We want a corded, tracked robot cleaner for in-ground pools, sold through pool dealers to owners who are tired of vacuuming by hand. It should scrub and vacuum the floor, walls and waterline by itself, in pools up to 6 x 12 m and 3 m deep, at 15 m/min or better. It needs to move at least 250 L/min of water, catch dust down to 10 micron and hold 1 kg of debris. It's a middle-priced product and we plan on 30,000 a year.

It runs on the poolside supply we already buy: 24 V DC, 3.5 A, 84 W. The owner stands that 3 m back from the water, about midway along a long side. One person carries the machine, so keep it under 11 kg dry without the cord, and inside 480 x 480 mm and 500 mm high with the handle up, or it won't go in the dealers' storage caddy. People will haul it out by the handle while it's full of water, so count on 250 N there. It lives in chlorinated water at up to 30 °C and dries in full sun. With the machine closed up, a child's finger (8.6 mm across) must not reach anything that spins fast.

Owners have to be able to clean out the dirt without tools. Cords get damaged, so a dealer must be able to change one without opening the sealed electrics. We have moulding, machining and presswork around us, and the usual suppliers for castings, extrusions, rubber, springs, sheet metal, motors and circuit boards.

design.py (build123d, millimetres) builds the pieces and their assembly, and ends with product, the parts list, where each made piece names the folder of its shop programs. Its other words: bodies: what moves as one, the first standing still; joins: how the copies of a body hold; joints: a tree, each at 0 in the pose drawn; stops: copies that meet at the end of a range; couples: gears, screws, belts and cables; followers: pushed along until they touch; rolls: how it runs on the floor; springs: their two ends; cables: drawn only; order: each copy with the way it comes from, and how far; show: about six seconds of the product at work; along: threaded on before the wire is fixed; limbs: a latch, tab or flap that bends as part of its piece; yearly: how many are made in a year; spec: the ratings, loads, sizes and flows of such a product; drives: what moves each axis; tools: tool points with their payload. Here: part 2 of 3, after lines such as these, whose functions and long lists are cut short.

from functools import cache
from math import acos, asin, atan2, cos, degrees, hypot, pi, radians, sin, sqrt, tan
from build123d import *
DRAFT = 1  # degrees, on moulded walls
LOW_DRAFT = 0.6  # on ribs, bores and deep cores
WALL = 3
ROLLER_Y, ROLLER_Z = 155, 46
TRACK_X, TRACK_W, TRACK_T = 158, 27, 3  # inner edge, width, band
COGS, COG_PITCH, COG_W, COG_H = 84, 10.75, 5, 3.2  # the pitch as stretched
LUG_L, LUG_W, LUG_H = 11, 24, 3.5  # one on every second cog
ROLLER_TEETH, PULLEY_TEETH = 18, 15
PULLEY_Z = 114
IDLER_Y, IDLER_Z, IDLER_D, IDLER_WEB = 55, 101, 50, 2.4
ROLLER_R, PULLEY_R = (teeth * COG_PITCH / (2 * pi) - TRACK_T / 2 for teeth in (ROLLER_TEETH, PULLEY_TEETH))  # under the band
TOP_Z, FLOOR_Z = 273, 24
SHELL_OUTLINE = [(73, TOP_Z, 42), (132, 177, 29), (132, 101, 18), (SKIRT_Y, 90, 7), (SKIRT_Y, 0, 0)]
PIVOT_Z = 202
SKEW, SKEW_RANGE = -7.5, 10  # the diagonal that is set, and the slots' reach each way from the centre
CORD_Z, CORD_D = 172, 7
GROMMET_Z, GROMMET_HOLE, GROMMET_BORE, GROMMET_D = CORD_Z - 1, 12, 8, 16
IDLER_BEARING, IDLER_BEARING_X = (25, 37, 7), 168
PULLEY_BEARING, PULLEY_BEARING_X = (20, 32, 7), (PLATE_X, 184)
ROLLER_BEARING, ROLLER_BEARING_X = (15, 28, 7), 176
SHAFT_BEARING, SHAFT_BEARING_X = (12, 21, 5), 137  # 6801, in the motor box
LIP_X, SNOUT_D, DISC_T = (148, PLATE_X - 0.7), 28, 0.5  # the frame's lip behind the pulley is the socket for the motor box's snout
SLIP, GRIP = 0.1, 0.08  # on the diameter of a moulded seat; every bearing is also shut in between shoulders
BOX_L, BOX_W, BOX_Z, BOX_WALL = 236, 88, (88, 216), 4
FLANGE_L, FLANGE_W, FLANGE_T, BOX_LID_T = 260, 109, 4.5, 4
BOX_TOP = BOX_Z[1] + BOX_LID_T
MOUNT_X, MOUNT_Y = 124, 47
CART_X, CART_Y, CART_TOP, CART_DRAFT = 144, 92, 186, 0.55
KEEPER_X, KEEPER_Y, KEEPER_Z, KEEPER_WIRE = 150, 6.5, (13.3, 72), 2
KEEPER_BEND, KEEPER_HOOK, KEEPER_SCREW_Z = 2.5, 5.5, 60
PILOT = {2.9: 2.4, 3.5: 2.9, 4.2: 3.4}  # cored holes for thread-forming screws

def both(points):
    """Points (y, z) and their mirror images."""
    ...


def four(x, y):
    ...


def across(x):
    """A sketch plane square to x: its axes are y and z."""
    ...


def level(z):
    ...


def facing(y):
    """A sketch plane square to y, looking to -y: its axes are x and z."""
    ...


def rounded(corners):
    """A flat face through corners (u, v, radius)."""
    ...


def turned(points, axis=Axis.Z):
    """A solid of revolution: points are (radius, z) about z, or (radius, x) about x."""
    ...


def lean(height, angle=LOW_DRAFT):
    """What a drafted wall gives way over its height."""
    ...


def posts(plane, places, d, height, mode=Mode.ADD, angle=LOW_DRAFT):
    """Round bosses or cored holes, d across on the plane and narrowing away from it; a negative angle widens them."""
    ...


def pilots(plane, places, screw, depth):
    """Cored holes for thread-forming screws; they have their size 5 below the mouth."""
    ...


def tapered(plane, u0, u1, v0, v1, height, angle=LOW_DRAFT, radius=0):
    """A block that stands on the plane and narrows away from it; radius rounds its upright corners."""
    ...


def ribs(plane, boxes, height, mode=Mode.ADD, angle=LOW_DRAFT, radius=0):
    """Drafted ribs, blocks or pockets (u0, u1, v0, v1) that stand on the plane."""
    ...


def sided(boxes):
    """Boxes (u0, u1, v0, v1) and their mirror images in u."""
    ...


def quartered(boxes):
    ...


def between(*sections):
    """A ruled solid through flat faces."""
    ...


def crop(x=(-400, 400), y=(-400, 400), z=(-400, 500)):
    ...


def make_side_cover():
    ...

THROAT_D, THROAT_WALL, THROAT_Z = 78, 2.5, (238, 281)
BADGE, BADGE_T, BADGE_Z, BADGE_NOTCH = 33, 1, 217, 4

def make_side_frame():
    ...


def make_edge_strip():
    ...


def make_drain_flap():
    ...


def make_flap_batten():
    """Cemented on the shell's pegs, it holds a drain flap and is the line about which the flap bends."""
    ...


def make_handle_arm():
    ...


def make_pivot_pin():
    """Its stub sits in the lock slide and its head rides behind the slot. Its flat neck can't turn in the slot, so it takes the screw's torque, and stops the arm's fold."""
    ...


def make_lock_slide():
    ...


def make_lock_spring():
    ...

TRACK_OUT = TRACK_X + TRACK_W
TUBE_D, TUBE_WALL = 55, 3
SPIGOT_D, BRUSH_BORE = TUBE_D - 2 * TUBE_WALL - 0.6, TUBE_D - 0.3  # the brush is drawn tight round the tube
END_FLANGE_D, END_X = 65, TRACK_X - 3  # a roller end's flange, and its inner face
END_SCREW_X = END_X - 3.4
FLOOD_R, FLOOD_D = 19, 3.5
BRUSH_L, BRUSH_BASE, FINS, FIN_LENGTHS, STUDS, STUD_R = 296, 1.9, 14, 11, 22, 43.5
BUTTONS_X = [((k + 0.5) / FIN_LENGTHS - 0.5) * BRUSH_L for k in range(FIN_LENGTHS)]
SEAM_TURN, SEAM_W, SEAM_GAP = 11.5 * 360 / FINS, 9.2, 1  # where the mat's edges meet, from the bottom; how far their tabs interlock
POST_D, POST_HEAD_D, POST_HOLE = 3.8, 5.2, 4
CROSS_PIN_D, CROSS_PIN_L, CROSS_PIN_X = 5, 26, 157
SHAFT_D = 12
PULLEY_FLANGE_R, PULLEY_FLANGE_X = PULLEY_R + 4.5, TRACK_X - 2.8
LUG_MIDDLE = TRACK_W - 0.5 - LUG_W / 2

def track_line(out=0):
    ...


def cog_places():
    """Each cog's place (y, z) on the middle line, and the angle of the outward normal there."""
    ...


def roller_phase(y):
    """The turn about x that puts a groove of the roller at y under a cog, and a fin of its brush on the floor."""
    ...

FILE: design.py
@cache
def make_track():
    # It is drawn and moulded 14 mm (1.6 %) short of its path. In TPU of 92 Shore A (40 MPa, 81 mm2) that is 51 N of tension, so the return run stays taut up to 2.5 N m, twice the running torque.
    # The loop is moulded along its path, and not round
    band = TRACK_T / 2
    with BuildPart() as lug:
        with Locations((band + LUG_H - 2.5, 0, LUG_MIDDLE)):
            Box(5, LUG_L, LUG_W)
        fillet(lug.edges().filter_by(Axis.X), 3.4)
        fillet(lug.faces().sort_by(Axis.X)[-1].edges(), 3)
    places = [Location((y, z, 0), (0, 0, angle)) for y, z, angle in cog_places()]
    with BuildPart() as track:
        with BuildSketch():
            add(Face(Wire(track_line(band)), [Wire(track_line(-band))]))
            with Locations(*places):
                Polygon((0, -COG_W / 2 - 0.4), (0, COG_W / 2 + 0.4), (-band - COG_H, COG_W / 2 - 0.85), (-band - COG_H, 0.85 - COG_W / 2), align=None)
        extrude(amount=TRACK_W)
        with Locations(*places[::2]):
            add(lug.part)
        with BuildSketch(level(LUG_MIDDLE - 0.3)):  # the seam that runs round the tread
            add(Face(Wire(track_line(band + 0.25)), [Wire(track_line())]))
        extrude(amount=0.6)
    return track.part


def toothed(radius, teeth):
    """A rim with grooves for the cogs, the first toward +y; it narrows outward by its draft."""
    sections = []
    for x, less in ((TRACK_X - 0.3, 0), (TRACK_OUT - 0.5, lean(TRACK_W))):
        with BuildSketch(mode=Mode.PRIVATE) as rim:
            Circle(radius - less)
            with PolarLocations(0, teeth):
                root, half = radius - COG_H - 0.3 - less, COG_W / 2 + less
                Polygon((root, 0.6 - half), (radius + 1, -half - 0.7), (radius + 1, half + 0.7), (root, half - 0.6), align=None, mode=Mode.SUBTRACT)
        sections.append(across(x) * rim.face())
    return between(*sections)


def spokes(count, r0, r1, x0, x1, turn=0):
    """Drafted ribs between a hub and its rim, from the web at x0 to x1."""
    rib = tapered(across(x0), r0, r1, -1, 1, x1 - x0)
    add([rib.rotate(Axis.X, turn + k * 360 / count) for k in range(count)])


def centre_wheel(driven):
    """Flanged wheel at the top of a track's loop. The idler runs on two bearings. The pulley runs on one and on the shaft; its wide hub rests in the frame while the shaft is out."""
    hub, (first, second), width = PULLEY_BEARING[0] / 2 + GRIP / 2, PULLEY_BEARING_X, PULLEY_BEARING[2]
    web, inside, bore = TRACK_X + TRACK_W / 2, PULLEY_R - COG_H - 2.1, SHAFT_D / 2 + 0.1
    wide, face = PULLEY_BEARING[1] / 2 - 0.3, LIP_X[1] + 0.3
    with BuildPart() as wheel:
        if driven:
            add(toothed(PULLEY_R, PULLEY_TEETH))
        else:
            posts(across(TRACK_X - 0.3), [(0, 0)], 2 * (PULLEY_R - COG_H), TRACK_W - 0.2)
        posts(across(PULLEY_FLANGE_X), [(0, 0)], 2 * PULLEY_FLANGE_R, 2.5, angle=0)
        posts(across(web - 1.5), [(0, 0)], 2 * inside - 0.3, -20, Mode.SUBTRACT, -LOW_DRAFT)
        posts(across(web + 1.5), [(0, 0)], 2 * inside - 0.3, 20, Mode.SUBTRACT, -LOW_DRAFT)
        add(turned([(0, web), (hub + 0.3, web), (hub, second), (hub, second + width - 0.5), (hub - 0.5, second + width), (0, second + width)], Axis.X))
        spokes(6, hub - 1, inside + 0.6, web, second - 1)
        spokes(6, hub - 1, hub + 1.7, web, second)  # the ribs' steps are the shoulders of the inner rings
        if driven:
            # At 3 N m each end of the cross pin bears with 160 N on 6.4 mm of the slot's wall: 5 MPa
            length, half, deep = CROSS_PIN_L / 2 + 0.3, CROSS_PIN_D / 2 + 0.1, web - 1.5 - face
            add(turned([(0, face), (wide - 0.5, face), (wide - 0.05, face + 0.5), (wide + 0.15, web), (0, web)], Axis.X))
            spokes(6, wide - 1, inside + 0.6, web, first + width + 1)
            with BuildPart(mode=Mode.SUBTRACT):  # cored, but for the bore's wall, the slot's walls and a rib across them
                posts(across(face), [(0, 0)], 2 * wide - 5, deep)
                posts(across(face), [(0, 0)], 2 * bore + 4.8, deep, Mode.SUBTRACT, -LOW_DRAFT)
                ribs(across(face), [(-wide, wide, -half - 2.6, half + 2.6), (-1, 1, -wide, wide)], deep, Mode.SUBTRACT, -LOW_DRAFT)
            add(turned([(0, face), (bore + 0.7, face), (bore + 0.05, face + 0.6), (bore - 0.13, web - 1.5), (0, web - 1.5)], Axis.X), mode=Mode.SUBTRACT)
            ribs(across(face), [(-length - 0.1, length + 0.1, -half - 0.05, half + 0.05)], deep, Mode.SUBTRACT, radius=1)
            ribs(across(face), [(-length - 0.1, length + 0.1, -half - 0.65, half + 0.65)], 0.7, Mode.SUBTRACT, 45)  # lead-in
        else:
            add(turned([(0, first), (hub - 0.5, first), (hub, first + 0.5), (hub, first + width), (hub + 0.3, web), (0, web)], Axis.X))
            spokes(6, hub - 1, inside + 0.6, web, first + width + 1)
            spokes(6, hub - 1, hub + 1.7, web, first + width)
            posts(across(first), [(0, 0)], 2 * hub - 5.6, web - 1.5 - first, Mode.SUBTRACT)
        posts(across(web + 1.5), [(0, 0)], 2 * hub - 6, 20, Mode.SUBTRACT, -LOW_DRAFT)
    return wheel.part


@cache
def make_drive_pulley():
    return centre_wheel(True)


@cache
def make_centre_idler():
    return centre_wheel(False)


def make_idler():
    """Plain wheel on the track's lugs."""
    r, bore, seat, width = IDLER_D / 2, IDLER_BEARING[1] / 2 - GRIP / 2, IDLER_BEARING_X, IDLER_BEARING[2]
    first, last, mid = TRACK_X + 1, TRACK_OUT - 1, TRACK_X + TRACK_W / 2
    with BuildPart() as idler:
        add(turned([(r - 2.4, first), (r - 0.6, first), (r - 0.15, first + 0.5), (r, mid), (r - 0.15, last - 0.5), (r - 0.6, last), (r - 2.4, last), (r - 2.55, seat + 0.5), (bore + 2.1, seat + 0.5), (bore + 2, seat + width + 1),
                    (bore + 0.5, seat + width + 1), (bore, seat + width + 0.4), (bore, seat), (bore - 1.7, seat), (bore - 1.7, seat - IDLER_WEB), (r - 2.5, seat - IDLER_WEB)], Axis.X))
    return idler.part


@cache
def make_roller_end():
    spigot, bore, seat = SPIGOT_D / 2, ROLLER_BEARING[1] / 2 - GRIP / 2, ROLLER_BEARING_X
    web, inside, last = TRACK_X - 0.3, ROLLER_R - COG_H - 2.6, seat + ROLLER_BEARING[2]
    with BuildPart() as end:
        add(toothed(ROLLER_R, ROLLER_TEETH))
        posts(across(web), [(0, 0)], 2 * inside - 0.5, TRACK_W, Mode.SUBTRACT, -LOW_DRAFT)
        add(turned([(spigot - 2.8, END_X), (spigot - 2.5, END_X - 16), (spigot - 0.9, END_X - 16), (spigot - 0.2, END_X - 15), (spigot, END_X), (END_FLANGE_D / 2 - 0.8, END_X), (END_FLANGE_D / 2, END_X + 0.9),
                    (END_FLANGE_D / 2, web - 0.9), (END_FLANGE_D / 2 - 0.8, web), (bore + 2.4, web), (bore + 2.1, last + 0.6), (bore + 0.5, last + 0.6), (bore, last), (bore, seat), (bore - 2, seat), (bore - 2, seat - 2), (bore - 0.6, seat - 3), (bore - 0.4, END_X)], Axis.X))
        spokes(6, bore + 1, inside + 0.6, web, last - 2, 10)
        posts(across(END_X), [(FLOOD_R * cos(radians(a)), FLOOD_R * sin(radians(a))) for a in range(40, 360, 60)], FLOOD_D, web - END_X, Mode.SUBTRACT, 0)  # let the air out of the tube
        ribs(across(END_X), sided([(spigot - 7.5, spigot - 1.5, -3, 3)]), -7.5, angle=2)  # screw bosses
        for side in (1, -1):
            posts(facing(side * (spigot + 1)), [(END_SCREW_X, 0)], PILOT[2.9], side * 8.4, Mode.SUBTRACT, 0)
    return end.part


def make_roller_tube():
    with BuildPart() as tube:
        with BuildSketch(Plane.YZ):
            Circle(TUBE_D / 2)
            Circle(TUBE_D / 2 - TUBE_WALL, mode=Mode.SUBTRACT)
        extrude(amount=END_X, both=True)
        posts(facing(TUBE_D), both([(END_SCREW_X, 0)]), 3, 2 * TUBE_D, Mode.SUBTRACT, 0)
        posts(Plane.XY.rotated((SEAM_TURN, 0, 0)), [(x, 0) for x in BUTTONS_X], POST_HOLE, -TUBE_D, Mode.SUBTRACT, 0)  # for the brush's posts
    return tube.part


@cache
def make_brush():
    """Soft finned mat. It is wrapped round the tube where that runs; the tabs of its two edges interlock, and each is buttoned into the tube by a post."""
    # Moulded as it lies on the tube and not flat, so its posts go into the tube and not through the other edge
    step = 360 / FINS
    base = TUBE_D / 2 + BRUSH_BASE  # the flat between two fins
    root = (base - 1.15 * sin(pi / FINS)) / cos(pi / FINS)
    fin = [Vector(-1.15, -root), Vector(-0.55, -ROLLER_Z), Vector(0.55, -ROLLER_Z), Vector(1.15, -root)]
    slits = [tapered(level(-ROLLER_Z - 1), x - 0.85, x + 0.85, -3, 3, 11.5) for x in ((k / FIN_LENGTHS - 0.5) * BRUSH_L for k in range(1, FIN_LENGTHS))]
    stud = between(*[level(-r) * Face.make_rect(t, w) for r, t, w in ((base - 1, 1.9, 6.6), (STUD_R - 5, 1.6, 6.2), (STUD_R, 1.3, 0.9))])
    row = [Pos(((k + 0.5) / STUDS - 0.5) * BRUSH_L, 0, 0) * stud for k in range(STUDS)]
    under = TUBE_D / 2 - TUBE_WALL - 0.1
    button = turned([(0, 2.2 - under), (1.5, 2.2 - under), (POST_HEAD_D / 2, 0.4 - under), (POST_HEAD_D / 2, -under), (POST_D / 2, -under), (POST_D / 2, 0.5 - base), (2.7, 0.5 - base), (2.4, -base - 2.4), (1.2, -base - 2.4), (1, -base), (0, -base)])
    reach, tab = SEAM_W / 2, BRUSH_L / FIN_LENGTHS
    with BuildSketch(level(-base - 0.05)) as seam:
        with Locations(*[(x, reach * (-1) ** k) for k, x in enumerate(BUTTONS_X)]):
            Rectangle(tab + SEAM_GAP, SEAM_GAP)
        with Locations(*[(x + tab / 2, 0) for x in BUTTONS_X[:-1]]):
            Rectangle(SEAM_GAP, SEAM_W)
    with BuildPart() as brush:
        with BuildSketch(Plane.YZ):
            Polygon(*[point.rotate(Axis.Z, k * step) for k in range(FINS) for point in fin], align=None)
            Circle(BRUSH_BORE / 2, mode=Mode.SUBTRACT)
        extrude(amount=BRUSH_L / 2, both=True)
        add([Rot(k * step, 0, 0) * slit for k in range(FINS) for slit in slits], mode=Mode.SUBTRACT)
        add(Rot(SEAM_TURN, 0, 0) * extrude(seam.sketch, 4, dir=(0, 0, 1), mode=Mode.PRIVATE), mode=Mode.SUBTRACT)
        add([Rot((k + 0.5) * step, 0, 0) * one for k in range(FINS) for one in row] + [Rot(SEAM_TURN, 0, 0) * Pos(x, 0, 0) * button for x in BUTTONS_X])
    return brush.part


# ---------------------------------------------------------------- motor box
BOX_DRAFT = 0.8
BOX_FLOOR = BOX_Z[0] + BOX_WALL
FLANGE_Z = BOX_Z[1] - FLANGE_T
BOX_SCREWS = [(x, y) for x in (-90, -45, 0, 45, 90) for y in (-50, 50)] + four(MOUNT_X, 22)
GASKET_W, GASKET_T, GASKET_GROOVE = 3, 2, (4.8, 1.6)
GASKET_R = 12  # corner of the tub
STEP_X, STEP_Z = -74, 112  # the floor is raised at the cord end, to give the cord room to bend
SEAL_D, SEAL_W, DRIVE_SEAL_X, PUMP_SEAL_Z = 22, 7, SHAFT_BEARING_X + SHAFT_BEARING[2] + 0.5, 222.5  # seats of the lip seals 12 x 22 x 7 and 8 x 22 x 7, sized to DIN 3760
GEAR_X = 54  # the gear motor's face: so far inboard that the machine lies level in water
BULKHEAD_T, BULKHEAD_TOP, CHEEK_L, CHEEK_T = 4, 140, 48, 5.4
EAR_L, EAR_Y, EAR_Z, EAR_DRAFT = 14, (23, 37), (103, 106), 0.5
EAR_SCREW_X, EAR_SCREW_Y = 9.5, 30.5  # from the gear motor's face and axis
EAR_SCREWS = [(GEAR_X + x, y) for x, y in four(EAR_SCREW_X, EAR_SCREW_Y)]
GEAR_D, GEAR_L, GEAR_CAN, GEAR_SHAFT, GEAR_SHAFT_L, GEAR_FLAT, GEAR_BOSS, GEAR_PCD = 42, 50, 67, 8, 22, 16, 25, 35
GEAR_SCREWS = four(GEAR_PCD / 2 * cos(pi / 4), GEAR_PCD / 2 * cos(pi / 4))
COLLAR_D, COLLAR_X, SET_SCREW_X, SHAFT_END, SHAFT_BORE_L, CENTRE_D = 16, (GEAR_X + 7, SHAFT_BEARING_X), (GEAR_X + 11.5, GEAR_X + 18.5), 163, 16, 2.3
HEAT_X, HEAT_W, HEAT_T, HEAT_R, HEAT_SCREW, HEAT_HOLES = (-42, 110), 74, 2, 5, (78, 0), (22.2, 3.9, 3.2)  # holes: for the motor's boss, its screws, and the plate's own screw
PUMP_D, PUMP_L, PUMP_Z, PUMP_SHAFT, PUMP_FLAT = 76, 74, BOX_Z[1] - HEAT_T, 8, 7
PUMP_SCREWS = four(31, 31)
IMPELLER_Z, IMPELLER_GAP, BLADES, BLADE_PITCH, BLADE_ARC = (239, 256), 1.5, 3, 36, 45
GUARD_R, GUARD_RIBS, GUARD_T = (40, 46), 28, 2.4  # ribs round the pump's intake: inner and outer radius, number, thickness
GLAND_X, GLAND_D, GLAND_TOP, STEM_D = -89, 20, STEP_Z + 21, 8
SOCKET_Z, SOCKET_Y = GLAND_TOP + 3, 18.5
GLAND_PITCH, GLAND_DRILL, GLAND_FLOOR = 1.5, 18.5, STEP_Z + 12.5  # M20 x 1.5
PLUG_Z = (STEP_Z - 1, STEP_Z + 2, STEP_Z + 10)  # the gland plug: its face, the start of its thread, its seat
PLUG_BORE, PLUG_SEAT, SPANNER_R, SPANNER_D, SPANNER_L = 8.6, 10.8, 6.5, 2.5, 5
SLIP_T, GLAND_WASHER_T, SEAL_BELLY_Z = 1, 1.6, GLAND_TOP - 6
CORD_BEND = 3 * CORD_D
RELIEF_X, RELIEF_Y, RELIEF_Z, RELIEF_GAP = GLAND_X - CORD_BEND, 10.5, 85.3, 5  # the cord's clamp: its screws, the plate's upper face, and what is left for the cord
RELIEF_OUTLINE, RELIEF_T, RELIEF_HOLE = (11, 32, 4), 2, 3.9
RELIEF_SCREWS = [(RELIEF_X, y) for y in (-RELIEF_Y, RELIEF_Y)]
BOARD_X, BOARD_Z, BOARD_L, BOARD_W, BOARD_T, BOARD_R = -77, 207, 66, 72, 1.6, 3
HEADERS = {"supply": (-22, 0), "pump": (25, -14), "drive": (25, 15)}  # on the board
HEADER_SIZES = {"supply": (3.96, 7.9, 5), "pump": (7.92, 11.8, 9.4), "drive": (5, 10, 10)}  # JST B2P-VH, B2P3-VH and B02P-NV: pitch, width, latch wall
HEADER_PINS = {name: [(0.55, pitch / 2), (0.55, -pitch / 2)] for name, (pitch, _, _) in HEADER_SIZES.items()}
BOARD_HOLES = four(BOARD_L / 2 - 4.5, BOARD_W / 2 - 4.5)


def box_plan(z, grow=0):
    """The tub's outline at its rim, grown by grow, on the level z."""
    return level(z) * rounded([(a * (BOX_L / 2 + grow), b * (BOX_W / 2 + grow), GASKET_R + grow) for a, b in ((1, 1), (-1, 1), (-1, -1), (1, -1))])


def tub_side(z):
    """How far the tub's wall has drawn in at z."""
    return lean(BOX_Z[1] - z, BOX_DRAFT)


def step(depth):
    """What the raised floor takes off the tub, depth below its outer face."""
    low, high, x = BOX_Z[0] + depth, STEP_Z + depth, STEP_X + depth
    corners = [(-BOX_L, 0, 0), (0, 0, 0), (0, low, 0), (x + lean(high - low, BOX_DRAFT), low, 5 - 0.75 * depth), (x, high, 2 + depth), (-BOX_L, high, 0)]
    return extrude(Plane.XZ * rounded(corners), BOX_W, both=True, mode=Mode.PRIVATE)

@cache
def make_motor_tub():
    low, high = BOX_Z
    wide, deep = GASKET_GROOVE
    (mouth, tip), shelf = LIP_X, STEP_Z + BOX_WALL
    with BuildPart() as tub:
        add(between(box_plan(high - 1), box_plan(low, -tub_side(low))))
        fillet(tub.edges().group_by(Axis.Z)[0], 5)
        add(step(0), mode=Mode.SUBTRACT)
        ribs(level(FLANGE_Z), [(-FLANGE_L / 2, FLANGE_L / 2, -FLANGE_W / 2, FLANGE_W / 2)], FLANGE_T, radius=6, angle=DRAFT)
        posts(level(FLANGE_Z), BOX_SCREWS, 8, -11)
        for x, y in BOX_SCREWS[:10]:  # a rib under each boss
            foot = (low if x > STEP_X else STEP_Z) + 10
            add(between(*[level(z) * Pos(x, 0) * rounded([(-t, y * 0.82, 0), (t, y * 0.82, 0), (t, y * out, 0), (-t, y * out, 0)]) for z, t, out in ((FLANGE_Z, 1.9, 0.95), (foot, 0.8, 0.9))]))
        with Locations((0, 0, PULLEY_Z)):  # the snout, whose tip is the spigot in the frame's socket
            r, root = SNOUT_D / 2, BOX_L / 2 - 3
            add(turned([(0, root), (r + lean(mouth - root, 0.52), root), (r, mouth), (r - 0.03, tip - 0.6), (r - 0.5, tip - 0.1), (0, tip - 0.1)], Axis.X))
        with BuildPart(mode=Mode.SUBTRACT) as room:
            add(between(box_plan(high, -BOX_WALL), box_plan(BOX_FLOOR, -BOX_WALL - tub_side(BOX_FLOOR))))
            fillet(room.edges().group_by(Axis.Z)[0], 2)
            add(step(BOX_WALL), mode=Mode.SUBTRACT)
        with Locations((0, 0, PULLEY_Z)):  # one core pin forms the seats of the drive shaft's bearing and seal, so they are concentric
            r, seat, end = SEAL_D / 2 - 0.02, SHAFT_BEARING[1] / 2 - GRIP / 4, tip - 0.1
            add(turned([(0, root - 5), (seat - 0.95, root - 5), (seat - 0.7, SHAFT_BEARING_X), (seat, SHAFT_BEARING_X), (seat, DRIVE_SEAL_X - 0.3), (seat + 0.2, DRIVE_SEAL_X), (r, DRIVE_SEAL_X), (r, end - 0.8), (r + 0.4, end), (0, end)], Axis.X), mode=Mode.SUBTRACT)
        add(between(box_plan(high, wide / 2), box_plan(high - deep, wide / 2)) - between(box_plan(high, -wide / 2), box_plan(high - deep, -wide / 2)), mode=Mode.SUBTRACT)
        seat = EAR_Z[0] + lean(EAR_SCREW_X, EAR_DRAFT)
        posts(level(BOX_FLOOR), EAR_SCREWS, 8, seat - BOX_FLOOR)
        pilots(level(seat), EAR_SCREWS, 3.5, BOX_FLOOR - seat)
        with Locations((GLAND_X, 0, 0)):  # gland: thread, and the seat of its seal
            r = GLAND_D / 2
            add(turned([(0, shelf - 1), (r + 3.5, shelf - 1), (r + 3.3, GLAND_FLOOR + 1.5), (r + 1.8, GLAND_FLOOR + 3), (r + 1.6, SOCKET_Z), (0, SOCKET_Z)]))
            add(turned([(0, STEP_Z), (r, STEP_Z), (r, PLUG_Z[2]), (GLAND_DRILL / 2, PLUG_Z[2]), (GLAND_DRILL / 2, GLAND_FLOOR), (8.3, GLAND_FLOOR + 0.57), (8.2, GLAND_TOP), (STEM_D / 2 + 0.3, GLAND_TOP), (STEM_D / 2 + 0.3, SOCKET_Z), (0, SOCKET_Z)]), mode=Mode.SUBTRACT)
        socket = [(GLAND_X, y) for y in (SOCKET_Y, -SOCKET_Y)]
        posts(level(shelf), socket, 7, SOCKET_Z - shelf)
        pilots(level(SOCKET_Z), socket, 2.9, -16)
        posts(level(STEP_Z), RELIEF_SCREWS, 8.4, RELIEF_Z - STEP_Z)  # the cord's clamp: two bosses, and a rib whose two teeth bite into the sheath
        ribs(level(STEP_Z), [(RELIEF_X - 2, RELIEF_X + 2, 3 - RELIEF_Y, RELIEF_Y - 3)], RELIEF_Z + RELIEF_GAP - STEP_Z)
        ribs(level(RELIEF_Z + RELIEF_GAP), [(RELIEF_X - 0.9, RELIEF_X + 0.9, -6, 6)], 1.2, Mode.SUBTRACT, 20)
        pilots(level(RELIEF_Z), RELIEF_SCREWS, 3.5, 12.5)
        posts(level(shelf), RELIEF_SCREWS, 4.8, -14.5, Mode.SUBTRACT)
        pilots(level(high), BOX_SCREWS, 3.5, -13)
        posts(level(high), four(MOUNT_X, MOUNT_Y), 4.6, -FLANGE_T, Mode.SUBTRACT, 0)
    return tub.part


def make_relief_plate():
    """Screwed up under the tub, it squeezes the cord from 7 to 5 against the tub's toothed rib; it is reached through the bottom opening."""
    with BuildPart() as plate:
        with BuildSketch():
            RectangleRounded(*RELIEF_OUTLINE)
            with Locations((0, RELIEF_Y), (0, -RELIEF_Y)):
                Circle(RELIEF_HOLE / 2, mode=Mode.SUBTRACT)
        extrude(amount=RELIEF_T)
    return plate.part


def make_heat_plate():
    """Clamped between the pump motor's face and the lid, it spreads the motor's 14 W over 110 cm2 of the lid, which the pump's water washes: 2 K/W, so the can stays under 60 C."""
    with BuildPart() as plate:
        with BuildSketch():
            with Locations((sum(HEAT_X) / 2, 0)):
                RectangleRounded(HEAT_X[1] - HEAT_X[0], HEAT_W, HEAT_R)
            for d, places in zip(HEAT_HOLES, ([(0, 0)], PUMP_SCREWS, [HEAT_SCREW])):
                with Locations(*places):
                    Circle(d / 2, mode=Mode.SUBTRACT)
        extrude(amount=HEAT_T)
    return plate.part


def make_box_gasket():
    with BuildPart() as gasket:
        with BuildSketch():
            RectangleRounded(BOX_L + GASKET_W, BOX_W + GASKET_W, GASKET_R + GASKET_W / 2)
            RectangleRounded(BOX_L - GASKET_W, BOX_W - GASKET_W, GASKET_R - GASKET_W / 2, mode=Mode.SUBTRACT)
        extrude(amount=GASKET_T)
    return gasket.part


@cache
def make_box_lid():
    under, top, r = BOX_Z[1], BOX_TOP, SEAL_D / 2 - 0.02
    with BuildPart() as lid:
        ribs(level(under), [(-FLANGE_L / 2, FLANGE_L / 2, -FLANGE_W / 2, FLANGE_W / 2)], BOX_LID_T, radius=6, angle=DRAFT)
        ribs(level(under), sided([(BOX_L / 2 - BOX_WALL - 2.2, BOX_L / 2 - BOX_WALL - 0.2, -24, 24)]) + quartered([(50, 85, BOX_W / 2 - BOX_WALL - 2.2, BOX_W / 2 - BOX_WALL - 0.2)]), -3)  # pilots in the tub
        add(between(box_plan(top, -3.5), box_plan(top + 5, -3.6)) - between(box_plan(top, -5.7), box_plan(top + 5, -5.6)))
        with Locations((-78, 0, 0), (78, 0, 0), (0, 0, 0)):  # stiffening rings
            add(turned([(28, top), (30.4, top), (30.2, top + 6), (28.2, top + 6)]))
        ribs(level(top), sided([(29.5, 48.5, -1.1, 1.1)]) + [(-1.1, 1.1, -39.5, 39.5)], 5)
        with PolarLocations(0, GUARD_RIBS, 180 / GUARD_RIBS):  # guard the impeller from below: their gaps of 7 keep out a child's finger of 8.6
            add(tapered(level(top), *GUARD_R, -GUARD_T / 2, GUARD_T / 2, THROAT_Z[0] - 1.5 - top))
        add(turned([(0, top), (r + 3.4, top), (r + 3.2, PUMP_SEAL_Z + SEAL_W + 0.5), (0, PUMP_SEAL_Z + SEAL_W + 0.5)]))
        add(turned([(0, under), (r + 0.5, under), (r + 0.1, under + 0.4), (r + 0.1, under + 3.3), (5.5, under + 3.3), (5.5, PUMP_SEAL_Z), (r, PUMP_SEAL_Z), (r, PUMP_SEAL_Z + SEAL_W - 0.5), (r + 0.4, PUMP_SEAL_Z + SEAL_W + 0.5), (0, PUMP_SEAL_Z + SEAL_W + 0.5)]), mode=Mode.SUBTRACT)
        posts(level(top), [*PUMP_SCREWS, HEAT_SCREW], 8.5, 8)
        pilots(level(under), PUMP_SCREWS, 3.5, 9)
        pilots(level(under), [HEAT_SCREW], 2.9, 9)
        board = [(BOARD_X + x, y) for x, y in BOARD_HOLES]
        posts(level(under), board, 6.6, BOARD_Z - under)
        pilots(level(BOARD_Z), board, 2.9, 9.5)
        posts(level(under), BOX_SCREWS, 3.9, BOX_LID_T, Mode.SUBTRACT, 0)
        posts(level(under), four(MOUNT_X, MOUNT_Y), 4.6, BOX_LID_T, Mode.SUBTRACT, 0)
    return lid.part


def make_bulkhead():
    """Carries the gear motor, whose gearbox lies between its cheeks. Its four ears are screwed to the tub once the shaft and its bearing have lined it up."""
    low, high, half = BOX_FLOOR + 0.5, BULKHEAD_TOP, EAR_Y[1] + 0.5
    r, end, away = GEAR_D / 2 + 0.3, GEAR_X - CHEEK_L, lean(CHEEK_L, DRAFT)
    gap = between(*[across(x) * rounded([(0, z, 0), (-36, z - 40, 0), (36, z - 40, 0)]) for x, z in ((GEAR_X, 0), (end, 2 * away))])
    with BuildPart() as bulkhead:
        with BuildSketch(across(GEAR_X)):
            add(rounded([(-half, low, 4), (half, low, 4), (half, PULLEY_Z, 20), (half - 14, high, 6), (14 - half, high, 6), (-half, PULLEY_Z, 20)]))
            with Locations((0, PULLEY_Z)):
                Circle(GEAR_BOSS / 2 + 0.08, mode=Mode.SUBTRACT)
                with Locations(*GEAR_SCREWS):
                    Circle(2.1, mode=Mode.SUBTRACT)
        extrude(amount=BULKHEAD_T, taper=DRAFT)
        add(Pos(0, 0, PULLEY_Z) * (turned([(r, GEAR_X), (r + CHEEK_T, GEAR_X), (r + CHEEK_T - away, end), (r + away, end)], Axis.X) - gap - Rot(180, 0, 0) * gap))
        for way in (1, -1):
            ribs(across(GEAR_X), sided([(*EAR_Y, *EAR_Z)]), way * EAR_L, angle=EAR_DRAFT)
            ribs(across(GEAR_X + way * EAR_L), sided([(EAR_SCREW_Y - 2, EAR_SCREW_Y + 2, EAR_Z[0] - 1, EAR_Z[1] + 1)]), way * (EAR_SCREW_X - 2 - EAR_L), Mode.SUBTRACT)
    return bulkhead.part


def make_drive_shaft():
    """Along x, with the set screws' holes up."""
    r, big, (first, last), bore = SHAFT_D / 2, COLLAR_D / 2, COLLAR_X, GEAR_SHAFT / 2 + 0.015
    floor, drill = first + SHAFT_BORE_L, GEAR_SHAFT / 2 - 0.1
    with BuildPart() as shaft:
        add(turned([(bore + 0.4, first), (big - 0.5, first), (big, first + 0.5), (big, last - 0.5), (big - 0.5, last), (r, last), (r, SHAFT_END - 2), (r - 0.7, SHAFT_END),
                    (CENTRE_D / 2, SHAFT_END), (0, SHAFT_END - CENTRE_D / 2 / tan(radians(30))), (0, floor + drill * tan(radians(20))), (drill, floor), (drill, floor - 0.5), (bore, floor - 0.5), (bore, first + 0.4)], Axis.X))
        posts(level(0), [(x, 0) for x in SET_SCREW_X], 4, big, Mode.SUBTRACT, 0)
        posts(level(-r), [(CROSS_PIN_X, 0)], CROSS_PIN_D - 0.02, SHAFT_D, Mode.SUBTRACT, 0)
    return shaft.part


def blade_z(angle):
    return IMPELLER_Z[0] + 4 + BLADE_PITCH * angle / 360


def blade():
    """A strip of a left-hand screw that thins toward its tip and both edges. It pumps upward when it turns anticlockwise from above, which tightens its screw."""
    tip = THROAT_D / 2 - IMPELLER_GAP
    corners = [(6.5, -2.2), (tip, -1), (tip, 1), (6.5, 2.2)]
    rows = [(BLADE_ARC * k / 6, 0.4 + 0.6 * sin(pi * k / 6)) for k in range(7)]
    return Solid.make_loft([Wire.make_polygon([(r * cos(radians(a)), -r * sin(radians(a)), blade_z(a) + h * full) for r, h in corners]) for a, full in rows])


@cache
def make_impeller():
    low, high = IMPELLER_Z
    with BuildPart() as impeller:
        add(turned([(0, low), (7.9, low), (8, low + 3.5), (7.87, high - 1.5), (6.5, high), (0, high)]))
        with PolarLocations(0, BLADES):
            add(blade())
        with BuildSketch(level(low)):
            Circle(PUMP_SHAFT / 2 + 0.05)
            with Locations((PUMP_FLAT + 0.05, 0)):
                Rectangle(PUMP_SHAFT, PUMP_SHAFT, mode=Mode.SUBTRACT)
        extrude(amount=high - low - 3, mode=Mode.SUBTRACT)
        posts(level(low), [(0, 0)], PUMP_SHAFT + 2, 6.5, Mode.SUBTRACT, 5)  # lead-in
        posts(level(high), [(0, 0)], 4.2, -3, Mode.SUBTRACT, -2)
    return impeller.part


def make_gland_plug():
    """M20 x 1.5, with a tapered seat and two holes for a pin spanner."""
    r, (face, start, seat) = GLAND_D / 2, PLUG_Z
    cone = (PLUG_SEAT - PLUG_BORE) / 2 / tan(radians(30))
    with BuildPart() as plug:
        add(turned([(PLUG_BORE / 2, face), (r - 1.1, face), (r - 1.1, start), (r, start), (r, seat - 1), (r - 1, seat), (PLUG_SEAT / 2, seat), (PLUG_BORE / 2, seat - cone)]))
        with PolarLocations(SPANNER_R, 2):
            add(turned([(0, face), (SPANNER_D / 2, face), (SPANNER_D / 2, face + SPANNER_L), (0, face + SPANNER_L + SPANNER_D * 0.3)]), mode=Mode.SUBTRACT)
    return plug.part


def make_gland_seal():
    """A barrel that fills 87 % of its room when the plug is home."""
    r, low, high = STEM_D / 2 - 0.15, PLUG_Z[2] + 0.5, GLAND_TOP - 1
    with BuildPart() as seal:
        add(turned([(r, low - 2.3), (r + 0.5, low - 2.3), (5.4, low - 0.5), (5.4, low), (6.3, low), (8.6, SEAL_BELLY_Z - 0.5), (8.6, SEAL_BELLY_Z + 0.5), (6.3, high), (r, high)]))
    return seal.part


def make_board():
    with BuildPart() as board:
        with BuildSketch():
            RectangleRounded(BOARD_L, BOARD_W, BOARD_R)
            with Locations(*BOARD_HOLES):
                Circle(1.6, mode=Mode.SUBTRACT)
            for name, place in HEADERS.items():
                with Locations(place), Locations(*HEADER_PINS[name]):
                    Circle(0.85, mode=Mode.SUBTRACT)
        extrude(amount=BOARD_T)
    return board.part


# ---------------------------------------------------------------- cartridge and filters
CART_WALL = 2.5
SADDLE_Y, SADDLE_Z = 48, 73  # the channel that straddles the motor box
PANEL_Y, PANEL_TOP = (72.2, 89.5), CART_TOP - CART_WALL - 0.1  # its faces at the bottom
BEAD_W, BEAD_H = 4.8, 2.1  # a panel stands on the lid's foam by this bead only
PANEL_OPENING = (137.3, FLOOR_Z + 4.5, PANEL_TOP - 3)  # half length, bottom and top
PLEAT_Y, PLEATS, PLEAT_T = (74.1, 85.6), 94, 0.4
# Two hooks on a panel pass the housing's top and catch on ribs. They stand by its inner face, so it goes home one way only
CLIP_X, CLIP_Y, CLIP_Z, CLIP_T, CLIP_BARB = 60, (74, 80), CART_TOP + 9, 1.6, 0.7
CATCH_TOP, SPRUE_Y = CLIP_Z - 0.1, 60  # the sprue stands on a hollow boss, level with the ribs


def cart_side(z):
    return lean(z - FLOOR_Z, CART_DRAFT)


def saddle(grow):
    top = CART_TOP + 5
    half = [(SADDLE_Y + grow, SADDLE_Z - grow, 8 + grow), (SADDLE_Y + grow + lean(top - SADDLE_Z, CART_DRAFT), top, 0)]
    with BuildPart(mode=Mode.PRIVATE) as channel:
        extrude(across(0) * rounded(half + [(-y, z, r) for y, z, r in half[::-1]]), 200, both=True)
        add(turned([(0, SADDLE_Z - 7 - grow), (8, SADDLE_Z - 6 - grow), (14 + grow / 2, SADDLE_Z - 3.5 - grow), (17 + grow / 2, SADDLE_Z + 1 - grow), (0, SADDLE_Z + 1 - grow)]))  # the dimple in its floor
    return channel.part


@cache
def make_cartridge():
    high, inner = CART_TOP - FLOOR_Z, CART_X - CART_WALL
    away = cart_side(CART_TOP)
    rail = lambda x, y0, y1, z: level(z) * rounded([(x, y0, 0), (CART_X - 1 - cart_side(z), y0, 0), (CART_X - 1 - cart_side(z), y1, 0), (x, y1, 0)])
    with BuildPart() as room:
        ribs(level(FLOOR_Z), [(-inner, inner, -CART_Y - 4, CART_Y + 4)], high - CART_WALL, angle=CART_DRAFT)
        add(saddle(CART_WALL), mode=Mode.SUBTRACT)
        lip = between(*[level(z) * rounded([(x, y, 0), (CART_X, y, 0), (CART_X, CART_Y + 6, 0), (x, CART_Y + 6, 0)]) for x, y, z in ((135, PANEL_Y[1] + 0.2, FLOOR_Z), (135 - away, PANEL_Y[1] + 0.2 - away, CART_TOP))])
        rib = between(rail(137, PANEL_Y[0] - 1.6, PANEL_Y[0] - 0.2, FLOOR_Z), rail(137 - away, PANEL_Y[0] - 1.6 - away, PANEL_Y[0] - 0.2 + away, CART_TOP))
        head = extrude(across(0) * rounded([(PANEL_Y[1] + 0.2 - cart_side(176), 176, 0), (CART_Y + 6, 176, 0), (CART_Y + 6, CART_TOP, 0), (PANEL_Y[1] + 0.2 - away, CART_TOP, 0)]), CART_X, both=True, mode=Mode.PRIVATE)
        rails = [lip, rib, lip.mirror(Plane.YZ), rib.mirror(Plane.YZ), head]  # each panel slides up between these
        add(rails + [one.mirror(Plane.XZ) for one in rails], mode=Mode.SUBTRACT)
    with BuildPart() as housing:
        ribs(level(FLOOR_Z), [(-CART_X, CART_X, -CART_Y, CART_Y)], high, angle=CART_DRAFT, radius=2.5)
        add(saddle(0), mode=Mode.SUBTRACT)
        add(room.part, mode=Mode.SUBTRACT)
        first, last = CLIP_Y[0] - 0.5, CLIP_Y[1] + 0.5
        ribs(level(CART_TOP), quartered([(CLIP_X - CLIP_T - 1, CLIP_X + 0.1, first, last)]), -CART_WALL, Mode.SUBTRACT, 0)
        ribs(level(CART_TOP), quartered([(CLIP_X + 0.1, CLIP_X + 2.2, first, last)]), CATCH_TOP - CART_TOP)
        posts(level(CART_TOP), [(0, SPRUE_Y)], 11, CATCH_TOP - CART_TOP)
        posts(level(CART_TOP - CART_WALL), [(0, SPRUE_Y)], 11 - 2 * CART_WALL, CATCH_TOP - CART_TOP, Mode.SUBTRACT)
    return housing.part


@cache
def make_filter_frame():
    half, low, high = PANEL_OPENING
    end = CART_X - CART_WALL - 0.15
    side = lambda y, way, less: Face(Wire.make_polygon([(s * (end - cart_side(z) - less), y + way * cart_side(z), z + up * less) for s, z, up in ((1, FLOOR_Z, 1), (-1, FLOOR_Z, 1), (-1, PANEL_TOP, -1), (1, PANEL_TOP, -1))]))
    with BuildSketch() as windows:  # a cross and two diagonals of ribs stand outside the pleats
        Rectangle(2 * half - 6, high - low - 6)
        for angle in (0, 90, degrees(atan2(high - low, 2 * half)), -degrees(atan2(high - low, 2 * half))):
            Rectangle(400, 6, rotation=angle, mode=Mode.SUBTRACT)
        fillet(windows.vertices(), 1)
    with BuildPart() as frame:
        add(between(side(PANEL_Y[0], 1, 0), side(PANEL_Y[1], -1, 0.18)))
        ribs(facing(PANEL_Y[0] + BEAD_W), [(-CART_X, CART_X, 0, FLOOR_Z + BEAD_H)], -20, Mode.SUBTRACT, -LOW_DRAFT)
        back, tip = CLIP_X - CLIP_T, CLIP_X + CLIP_BARB
        profile = rounded([(back, PANEL_TOP - 1, 0), (CLIP_X, PANEL_TOP - 1, 0), (CLIP_X, CLIP_Z, 0), (tip, CLIP_Z, 0), (tip, CLIP_Z + 0.6, 0), (back + 1, CLIP_Z + 3.5, 0), (back, CLIP_Z + 3.5, 0)])
        clip = extrude(facing(CLIP_Y[0]) * profile, CLIP_Y[1] - CLIP_Y[0], dir=(0, 1, 0), taper=LOW_DRAFT, mode=Mode.PRIVATE)
        add([clip, clip.mirror(Plane.YZ)])
        ribs(facing(PLEAT_Y[1]), [(-half, half, low, high)], 15, Mode.SUBTRACT, -LOW_DRAFT)
        for window in windows.faces():
            extrude(facing(PLEAT_Y[1] - 1) * Pos(0, (low + high) / 2) * window, 6, dir=(0, 1, 0), mode=Mode.SUBTRACT)
    return frame.part


def make_pleat_pack():
    half, low, high = PANEL_OPENING
    pitch, (inner, outer) = 2 * half / PLEATS, PLEAT_Y
    folds = [(-half + k * pitch / 2, k % 2) for k in range(2 * PLEATS + 1)]
    face = [point for x, out in folds for point in ([(x - PLEAT_T, outer), (x + PLEAT_T, outer)] if out else [(x, inner + 1.5)])]
    back = [point for x, out in folds for point in ([(x, outer - 1.5)] if out else [(max(x - PLEAT_T, -half), inner), (min(x + PLEAT_T, half), inner)])]
    with BuildPart() as pack:
        with BuildSketch(level(low)):
            Polygon(*back, *face[::-1], align=None)
        extrude(amount=high - low)
    return pack.part


# ---------------------------------------------------------------- bottom lid
LID_X, LID_Y, LID_Z = 156, 100.5, (17.8, 21)
WING_X, WING_Y = 140, 107  # between the frames' ends the lid is wider
FOAM_T = 5  # squeezed by 2; lifted full of water, the lid sags 1.3 under the filter panels
TRAY_X, TRAY_Y, TRAY_TOP, TRAY_WALL = 136, 68, 51, 2.6  # its walls are the lid's beams
FOAM_OUTLINE, FOAM_WINDOW = (2 * LID_X - 1, 2 * LID_Y - 3, 4.5), (2 * TRAY_X + 1, 2 * TRAY_Y + 1, 4.5)  # length, width, corner
FOAM_SLOT, FOAM_SLOT_X = (4, 2 * KEEPER_Y + 4, 1.5), KEEPER_X - 0.5
INLET_X, INLET_Y, INLET_TOP = 96, 14, 31
INLET_COVER_W, INLET_COVER_Z, INLET_POSTS = 100, 50.5, four(42, 43.5)
INLET_PEG_D = 6.2
HOOK_X, HOOK_Z, HOOK_W, BARB = INLET_X - 1.2, 29, 22, 0.8  # the inlet cover's two snap hooks
HOOK_FACE = [(HOOK_X - 0.3, INLET_COVER_Z), (HOOK_X, HOOK_Z - 0.15), (HOOK_X + BARB, HOOK_Z - 0.15 - 0.9 * BARB)]
LEDGE_W = HOOK_W + 2
HINGE_Y, HINGE_Z, HINGE_D, LEAF_T, LEAF_L = 17.3, 48.5, 3.2, 1.6, 21
FLAP_OPEN, FLAP_STOP_X = 70, (25, 70)
LATCH_X, LATCH_W, LATCH_TRAVEL, LATCH_PIN_X = (106, 147), 26, 9, 113
LATCH_TIP, LATCH_RAMP = 157, (6.2, 2)  # length and rise of its lead-in
LATCH_Z = (KEEPER_Z[0] + KEEPER_WIRE / 2, LID_Z[0] - 0.03)
LATCH_SLOT_W, LATCH_SLIT = 7.4, 1.2
CLICK_X, CLICK_T = (LATCH_PIN_X + 0.6, LATCH_PIN_X + 11.5), 2  # a springy finger in the wall of the latch's slot: its tip and root, and its thickness
NUB_X, NUB_R, NUB_H = LATCH_PIN_X + 2.7, 2, 0.9  # the nub on it, which clicks behind the lid's post


@cache
def make_bottom_lid():
    under, top = LID_Z
    floor = level(top)
    with BuildPart() as lid:
        ribs(floor, [(-LID_X, LID_X, -LID_Y, LID_Y), (-WING_X, WING_X, -WING_Y, WING_Y)], under - top, angle=2, radius=6)
        x, y = TRAY_X - TRAY_WALL, TRAY_Y - TRAY_WALL
        add(tapered(floor, -TRAY_X, TRAY_X, -TRAY_Y, TRAY_Y, TRAY_TOP - top, LOW_DRAFT, 4) - tapered(floor, -x, x, -y, y, TRAY_TOP - top, -LOW_DRAFT, 2))  # dirt tray
        ribs(floor, quartered([(INLET_X + 1.5, x + 1, 10.5, 12.7)]), INLET_COVER_Z - 2 - top)  # lead each latch's pull into the inlet's walls
        seat = HINGE_Y - LEAF_T / 2
        ribs(floor, [(-INLET_X - 1, INLET_X + 1, s * INLET_Y, s * (seat + lean(INLET_TOP - top) - 0.05)) for s in (1, -1)], INLET_TOP - top)  # the flaps close on these
        ribs(floor, sided([(INLET_X, INLET_X + 2.6, -38, 38)]), INLET_COVER_Z - top)
        ribs(level(INLET_COVER_Z), quartered([(INLET_X - 1, INLET_X + 4, HINGE_Y - HINGE_D / 2 - 0.25, HINGE_Y + HINGE_D / 2 + 0.25)]), HINGE_Z - HINGE_D / 2 - 0.1 - INLET_COVER_Z, Mode.SUBTRACT)
        ribs(floor, sided([(3, INLET_X, -INLET_Y, INLET_Y)]), under - top, Mode.SUBTRACT, 0)  # the two inlet windows
        ledge = Face(Wire.make_polygon([(INLET_X, top), (INLET_X + 1, top), (INLET_X + 1, HOOK_Z + 2.5), (HOOK_X + 1, HOOK_Z + 2.5), (HOOK_X + 0.1, HOOK_Z + 0.8), (HOOK_X + 0.1, HOOK_Z - 0.1), (HOOK_X + 1.1, HOOK_Z - 1)]))
        with PolarLocations(0, 2):  # the inlet cover's hooks catch under these
            add(extrude(Plane.XZ * ledge, LEDGE_W / 2, both=True, mode=Mode.PRIVATE))
        with Locations(*INLET_POSTS):
            add(turned([(1.3, top), (4.3, top), (4, INLET_COVER_Z - 3), (INLET_PEG_D / 2, INLET_COVER_Z - 3), (INLET_PEG_D / 2, INLET_COVER_Z + 1.5), (2.7, INLET_COVER_Z + 2), (1.7, INLET_COVER_Z + 2)]))
        ribs(level(under), quartered([(LATCH_X[0] - 5, LID_X - 1, LATCH_W / 2 + 0.2, LATCH_W / 2 + 3)]), -5)  # the latches' rails
        posts(level(under), both([(LATCH_PIN_X, 0)]), 7, LATCH_Z[0] - 0.2 - under, angle=0)
        posts(floor, both([(LATCH_PIN_X, 0)]), 7, 6)
        pilots(level(LATCH_Z[0] - 0.2), both([(LATCH_PIN_X, 0)]), 2.9, 10)
        ribs(floor, sided([(KEEPER_X - 1.7, KEEPER_X + 1.7, -KEEPER_Y - 2, KEEPER_Y + 2)]), under - top, Mode.SUBTRACT, 0, 1.5)
    return lid.part


def make_lid_gasket():
    with BuildPart() as gasket:
        with BuildSketch():
            RectangleRounded(*FOAM_OUTLINE)
            RectangleRounded(*FOAM_WINDOW, mode=Mode.SUBTRACT)
            with Locations(*both([(FOAM_SLOT_X, 0)])):
                RectangleRounded(*FOAM_SLOT, mode=Mode.SUBTRACT)
        extrude(amount=FOAM_T)
    return gasket.part


def make_inlet_cover():
    under = level(INLET_COVER_Z)
    with BuildPart() as cover:
        with BuildSketch(under):
            RectangleRounded(2 * INLET_X + 12, INLET_COVER_W, 6)
            RectangleRounded(2 * INLET_X + 52, 20, 3)  # finger tabs
        extrude(amount=2.5)
        posts(under, INLET_POSTS, 10.5, -3)
        posts(level(INLET_COVER_Z - 3), INLET_POSTS, INLET_PEG_D + 0.3, 6, Mode.SUBTRACT, 0)
        ribs(under, sided([(HOOK_FACE[0][0], HOOK_X + 2.2, -HOOK_W / 2 - 0.5, HOOK_W / 2 + 0.5)]), 2.5, Mode.SUBTRACT, 0)  # windows over the barbs
        hook = Face(Wire.make_polygon([*HOOK_FACE, (HOOK_X + BARB, HOOK_Z - 1.5), (HOOK_X - 0.4, HOOK_Z - 4), (HOOK_X - 2.2, HOOK_Z - 4), (HOOK_X - 2.8, INLET_COVER_Z)]))
        (y0, z0), (y1, z1) = ((HINGE_Y + p.X, HINGE_Z + p.Y) for p in (Vector(LEAF_T / 2, -reach).rotate(Axis.Z, FLAP_OPEN) for reach in (12, 19)))
        stop = extrude(across(0) * rounded([(y0 - 1, INLET_COVER_Z, 0), (y0, z0, 0), (y1, z1, 0), (y1 + 1, INLET_COVER_Z, 0)]), 2, both=True, mode=Mode.PRIVATE) & tapered(under, -1, 1, 0, INLET_COVER_W, -10)
        with PolarLocations(0, 2), Locations(*[(s * x, 0) for x in FLAP_STOP_X for s in (1, -1)]):  # an open flap lies flat on these
            add(stop)
        with PolarLocations(0, 2):
            add(extrude(Plane.XZ * hook, HOOK_W, both=True, mode=Mode.PRIVATE) & tapered(under, 0, LID_X, -HOOK_W / 2, HOOK_W / 2, -30))
    return cover.part


def make_inlet_flap():
    """Hangs from its hinge on the x axis."""
    with BuildPart() as flap:
        add(turned([(0, -INLET_X - 4), (HINGE_D / 2, -INLET_X - 4), (HINGE_D / 2, INLET_X + 4), (0, INLET_X + 4)], Axis.X))
        add(crop((0.5 - INLET_X, INLET_X - 0.5), (-LEAF_T / 2, LEAF_T / 2), (-LEAF_L, 0)))
    return flap.part


def make_latch():
    """Its finger keeps it shut while the pump's suction lifts the lid off the keepers."""
    (first, last), (low, high) = LATCH_X, LATCH_Z
    (tip, root), wall = CLICK_X, LATCH_SLOT_W / 2
    back, out = wall + CLICK_T, wall + CLICK_T + LATCH_SLIT
    with BuildPart() as latch:
        with BuildSketch(level(low)):
            add(rounded([(first, -LATCH_W / 2, 2), (last, -LATCH_W / 2, 2), (last, -3.8, 0.5), (LATCH_TIP, -3.8, 2), (LATCH_TIP, 3.8, 2), (last, 3.8, 0.5), (last, LATCH_W / 2, 2), (first, LATCH_W / 2, 2)]))
            with Locations((LATCH_PIN_X + LATCH_TRAVEL / 2, 0)):
                SlotCenterToCenter(LATCH_TRAVEL - 0.3, LATCH_SLOT_W, mode=Mode.SUBTRACT)
            with Locations((NUB_X, wall - NUB_H + NUB_R)):
                Circle(NUB_R)
            add(rounded([(tip - LATCH_SLIT, 0, 0), (tip, 0, 0), (tip, back, 0.5), (root, back, 0.5), (root, out, 0.5), (tip - LATCH_SLIT, out, 1)]), mode=Mode.SUBTRACT)  # the slit that frees the finger
        extrude(amount=high - low, taper=LOW_DRAFT)
        ribs(level(high), [(tip - LATCH_SLIT / 2, root + 1, 0, back + LATCH_SLIT / 2)], -0.3, Mode.SUBTRACT)  # the finger runs clear of the lid
        extrude(Plane.XZ * rounded([(LATCH_TIP - LATCH_RAMP[0], low, 0), (LATCH_TIP, low, 0), (LATCH_TIP, low + LATCH_RAMP[1], 0)]), 5, both=True, mode=Mode.SUBTRACT)  # lead-in over the keeper's lower bar
        ribs(level(low), [(x, x + 1.2, -8, 8) for x in (130.5 + 2.5 * k for k in range(5))], -0.9, angle=10)
        ribs(level(low), [(x, x + 2.2, -10, 10) for x in (127, last - 3.5)], -3, angle=5)  # the thumb pushes on these
    return latch.part


def make_keeper():
    low, high = KEEPER_Z
    with BuildPart() as keeper:
        with BuildLine() as path:
            FilletPolyline(*[(KEEPER_X + x, s * KEEPER_Y, z) for s, x, z in ((-1, KEEPER_HOOK, high), (-1, 0, high), (-1, 0, low), (1, 0, low), (1, 0, high), (1, KEEPER_HOOK, high))], radius=KEEPER_BEND)
        with BuildSketch(Plane((KEEPER_X + KEEPER_HOOK, -KEEPER_Y, high), z_dir=(1, 0, 0))):
            Circle(KEEPER_WIRE / 2)
        sweep(path=path.wire())
    return keeper.part


# ---------------------------------------------------------------- bought parts
def make_screw(d, length, head, high, point=0.8):
    """Pan head with a six-lobe or cross recess, drawn as a plain socket; point is the tip's length in diameters."""
    with BuildPart() as screw:
        add(turned([(0, -length), (d * (0.1 if point > 0.5 else 0.39), -length), (d / 2, point * d - length), (d / 2, 0), (head / 2, 0), (head / 2, high * 0.5), (head * 0.43, high * 0.8), (head * 0.3, high), (0, high)]))
        with BuildSketch(level(high)):
            RegularPolygon(d * 0.42, 6)
        extrude(amount=-high * 0.6, mode=Mode.SUBTRACT)
    return screw.part


def make_set_screw():
    with BuildPart() as screw:
        add(turned([(0, -5), (1.25, -5), (2, -4.25), (2, 0), (0, 0)]))
        with BuildSketch():
            RegularPolygon(1, 6, major_radius=False)
        extrude(amount=-2, mode=Mode.SUBTRACT)
    return screw.part


def make_ring(bore, outside, width):
    """A washer."""
    with BuildPart() as ring:
        with BuildSketch():
            Circle(outside / 2)
            Circle(bore / 2, mode=Mode.SUBTRACT)
        extrude(amount=width)
    return ring.part


def raceway(r, width):
    """The inner ring's outside, with the groove in which the balls run."""
    return [(r, 0.3 * width), (r - 0.6, 0.4 * width), (r - 0.6, 0.6 * width), (r, 0.7 * width)]


def make_inner_ring(bore, outside, width):
    r = bore / 2 + 0.16 * (outside - bore)
    return turned([(bore / 2, 0), (r, 0), *raceway(r, width), (r, width), (bore / 2, width)])


def make_outer_ring(bore, outside, width):
    """With the balls and their cage drawn as part of it."""
    r, inner = outside / 2, bore / 2 + 0.16 * (outside - bore) + 0.05
    return turned([(inner, 0.5), (r - 1.9, 0.5), (r - 1.9, 0), (r - 0.3, 0), (r, 0.3), (r, width - 0.3), (r - 0.3, width), (r - 1.9, width), (r - 1.9, width - 0.5), (inner, width - 0.5), *raceway(inner, width)[::-1]])

def make_cross_pin():
    with BuildPart() as pin:
        Cylinder(CROSS_PIN_D / 2, CROSS_PIN_L, align=(Align.CENTER, Align.CENTER, Align.MIN))
        chamfer(pin.edges().filter_by(GeomType.CIRCLE), 0.4)
    return pin.part


def make_shaft_seal(shaft):
    """The air side lies on z = 0; the sprung lip faces the water at +z, with grease and a second lip behind it."""
    r, h, w = shaft / 2, (SEAL_D - shaft) / 2, SEAL_W
    ring = [(0.93, 0), (1, 0.1), (1, 0.9), (0.93, 1), (0.76, 1), (0.72, 0.95), (0.72, 0.28)]
    lip = [(0.32, 0.28), (0.28, 0.42), (0.3, 0.56), (0.3, 0.76), (0.36, 0.8), (0.36, 0.88), (0.3, 0.95), (0.23, 0.95), (0, 0.72), (0.16, 0.4), (0.16, 0.22), (0, 0.22), (0.14, 0.04), (0.22, 0)]
    return turned([*[(r + a * h, b * w) for a, b in ring], *[(r + a * w, b * w) for a, b in lip]])


def make_grommet(blind):
    """It is pushed in from outside, and its groove starts on z = 0."""
    r, neck, bore = GROMMET_D / 2, GROMMET_HOLE / 2, GROMMET_BORE / 2
    outside = [(neck - 0.4, -2.5), (neck + 0.7, -0.3), (neck + 0.7, 0), (neck, 0), (neck, WALL), (r, WALL), (r, WALL + 0.5), (r - 1.5, WALL + 2), (bore, WALL + 2)]
    return turned(outside + ([(bore, -0.5), (0, -0.5), (0, -2.5)] if blind else [(bore, -2.5)]))


def make_gearbox():
    with BuildPart() as box:
        add(turned([(0, -GEAR_L), (GEAR_D / 2 - 0.4, -GEAR_L), (GEAR_D / 2, 0.4 - GEAR_L), (GEAR_D / 2, -0.4), (GEAR_D / 2 - 0.4, 0), (GEAR_BOSS / 2, 0), (GEAR_BOSS / 2, 2.5), (GEAR_SHAFT / 2 + 0.1, 2.5), (GEAR_SHAFT / 2 + 0.1, -8), (0, -8)]))
        posts(Plane.XY, GEAR_SCREWS, 4, -8, Mode.SUBTRACT, 0)
    return box.part


def make_drive_motor():
    end, r = -GEAR_L - GEAR_CAN, GEAR_D / 2 - 0.1
    with BuildPart() as motor:
        add(turned([(0, end - 2), (6.7, end - 2), (6.7, end), (r - 1.2, end), (r, end + 1.2), (r, -GEAR_L), (0, -GEAR_L)]))
        with Locations((0, 13.8, end - 2.5), (0, -13.8, end - 2.5)):
            Box(3.8, 0.5, 7)  # terminals
    return motor.part


def make_gear_shaft():
    with BuildPart() as shaft:
        add(turned([(0, -8), (GEAR_SHAFT / 2, -8), (GEAR_SHAFT / 2, GEAR_SHAFT_L - 0.4), (GEAR_SHAFT / 2 - 0.4, GEAR_SHAFT_L), (0, GEAR_SHAFT_L)]))
        add(crop((GEAR_SHAFT / 2 - 1, 10), z=(GEAR_SHAFT_L - GEAR_FLAT, 30)), mode=Mode.SUBTRACT)
    return shaft.part


def make_pump_motor():
    """Its flange's face lies on z = 0."""
    r = PUMP_D / 2
    with BuildPart() as motor:
        add(turned([(0, -PUMP_L - 3), (12, -PUMP_L - 3), (12, -PUMP_L), (r - 3, -PUMP_L), (r, 3 - PUMP_L), (r, 0), (SEAL_D / 2, 0), (SEAL_D / 2, 5), (PUMP_SHAFT / 2 + 0.1, 5), (PUMP_SHAFT / 2 + 0.1, -20), (0, -20)]))
        with BuildSketch():
            for angle in (45, -45):
                SlotCenterToCenter(2 * hypot(*PUMP_SCREWS[0]), 10, rotation=angle)
            Circle(r - 4, mode=Mode.SUBTRACT)
            with Locations(*PUMP_SCREWS):
                Circle(1.95, mode=Mode.SUBTRACT)
        extrude(amount=-3)
        with Locations((-r - 1, 5, 12 - PUMP_L), (-r - 1, -5, 12 - PUMP_L)):
            Box(8, 0.8, 4.8)  # terminals
    return motor.part


def make_pump_shaft():
    end, r = IMPELLER_Z[1] - 3 - PUMP_Z, PUMP_SHAFT / 2
    with BuildPart() as shaft:
        add(turned([(0, -20), (r, -20), (r, end - 0.6), (r - 0.6, end), (2, end), (2, end - 12), (0, end - 12)]))
        add(crop((PUMP_FLAT - r, 10), z=(IMPELLER_Z[0] - PUMP_Z - 1, 80)), mode=Mode.SUBTRACT)
    return shaft.part


SOCKET_H = 11
POLES = [(2, 2), (-2, 1.5)]  # place and diameter: one pin is thicker, for polarity


def make_cord_plug():
    """A straight stem and two pins, slim enough to pass the cover, the grommet and the gland's parts: the cord is a finished lead, and a plug-in spare."""
    r = STEM_D / 2
    with BuildPart() as plug:
        add(turned([(0, PLUG_Z[0]), (r, PLUG_Z[0]), (r, SOCKET_Z - 2), (r - 0.6, SOCKET_Z), (0, SOCKET_Z)]))
        for y, d in POLES:
            posts(level(SOCKET_Z), [(0, y)], d, 7, angle=0)
    return plug.part


def make_cord_socket():
    with BuildPart() as socket:
        with BuildSketch(level(SOCKET_Z)):
            SlotCenterToCenter(2 * SOCKET_Y, 11, rotation=90)
            with Locations((0, SOCKET_Y), (0, -SOCKET_Y)):
                Circle(1.6, mode=Mode.SUBTRACT)
        extrude(amount=2)
        posts(level(SOCKET_Z), [(0, 0)], 10, SOCKET_H, angle=0)
        for y, d in POLES:
            posts(level(SOCKET_Z), [(0, y)], d, 8, Mode.SUBTRACT, 0)
    return socket.part


# ---------------------------------------------------------------- places
SIDES = [Rot(0, 0, 0), Rot(0, 0, 180)]  # the drive side, then the cord side; or the rear, then the front
HANDLE = Pos(0, 0, PIVOT_Z) * Rot(0, 0, SKEW)
GEAR = Plane((GEAR_X, 0, PULLEY_Z), x_dir=(0, 0, 1), z_dir=(1, 0, 0)).location
BOARD = Pos(BOARD_X, 0, BOARD_Z) * Rot(180, 0, 0)
HEADER_AT = {name: BOARD * Pos(x, y, BOARD_T) for name, (x, y) in HEADERS.items()}
ROLLERS = [Pos(0, y, ROLLER_Z) * Rot(roller_phase(y), 0, 0) for y in (-ROLLER_Y, ROLLER_Y)]  # front, rear
ROLLER_ENDS = [ROLLERS[0], SIDES[1] * ROLLERS[1], ROLLERS[1], SIDES[1] * ROLLERS[0]]
IDLERS = [side * Pos(0, y, IDLER_Z) for side in SIDES for y in (-IDLER_Y, IDLER_Y)]
PULLEYS = [side * Pos(0, 0, PULLEY_Z) * Rot(90, 0, 0) for side in SIDES]
SLOPE = atan2(SHELL_OUTLINE[1][0] - SHELL_OUTLINE[0][0], SHELL_OUTLINE[0][1] - SHELL_OUTLINE[1][1])
BADGE_AT = Plane((0, -SHELL_OUTLINE[0][0] - (TOP_Z - BADGE_Z) * tan(SLOPE), BADGE_Z), x_dir=(1, 0, 0), z_dir=(0, -cos(SLOPE), sin(SLOPE))).location
UP, DOWN, RIGHT, LEFT, REAR, FRONT = (0, 0, 1), (0, 0, -1), (1, 0, 0), (-1, 0, 0), (0, 1, 0), (0, -1, 0)


def at(x, y, z, way=UP):
    """Puts a piece's origin at a point, with its z axis along way."""
    return Plane((x, y, z), z_dir=way).location


def make_header(name):
    _, width, latch = HEADER_SIZES[name]
    with BuildPart() as header:
        add(crop((-4.25, 4.25), (-width / 2, width / 2), (0, 3.2)))
        add(crop((3.05, 4.25), (-latch / 2, latch / 2), (3.2, 9.4)))  # latch wall, which is its key
        with Locations(*[(x, y, -1.7) for x, y in HEADER_PINS[name]]):
            Box(1.14, 1.14, 4)
    return header.part


def make_lead_plug(name):
    _, width, _ = HEADER_SIZES[name]
    with BuildPart() as plug:
        add(crop((-4.25, 3.05), (-width / 2, width / 2), (3.2, 16.5)))
        add(crop((3.05, 5.4), (-2.5, 2.5), (9.4, 16.5)))
    return plug.part


if __name__ == "__main__":
    frame, cover, track, brush, tube, roller_end = make_side_frame(), make_side_cover(), make_track(), make_brush(), make_roller_tube(), make_roller_end()
    strip, drain_flap, batten, keeper, idler, arm, pin = make_edge_strip(), make_drain_flap(), make_flap_batten(), make_keeper(), make_idler(), make_handle_arm(), make_pivot_pin()
    lock, spring, panel, pleats, inlet_flap, latch = make_lock_slide(), make_lock_spring(), make_filter_frame(), make_pleat_pack(), make_inlet_flap(), make_latch()
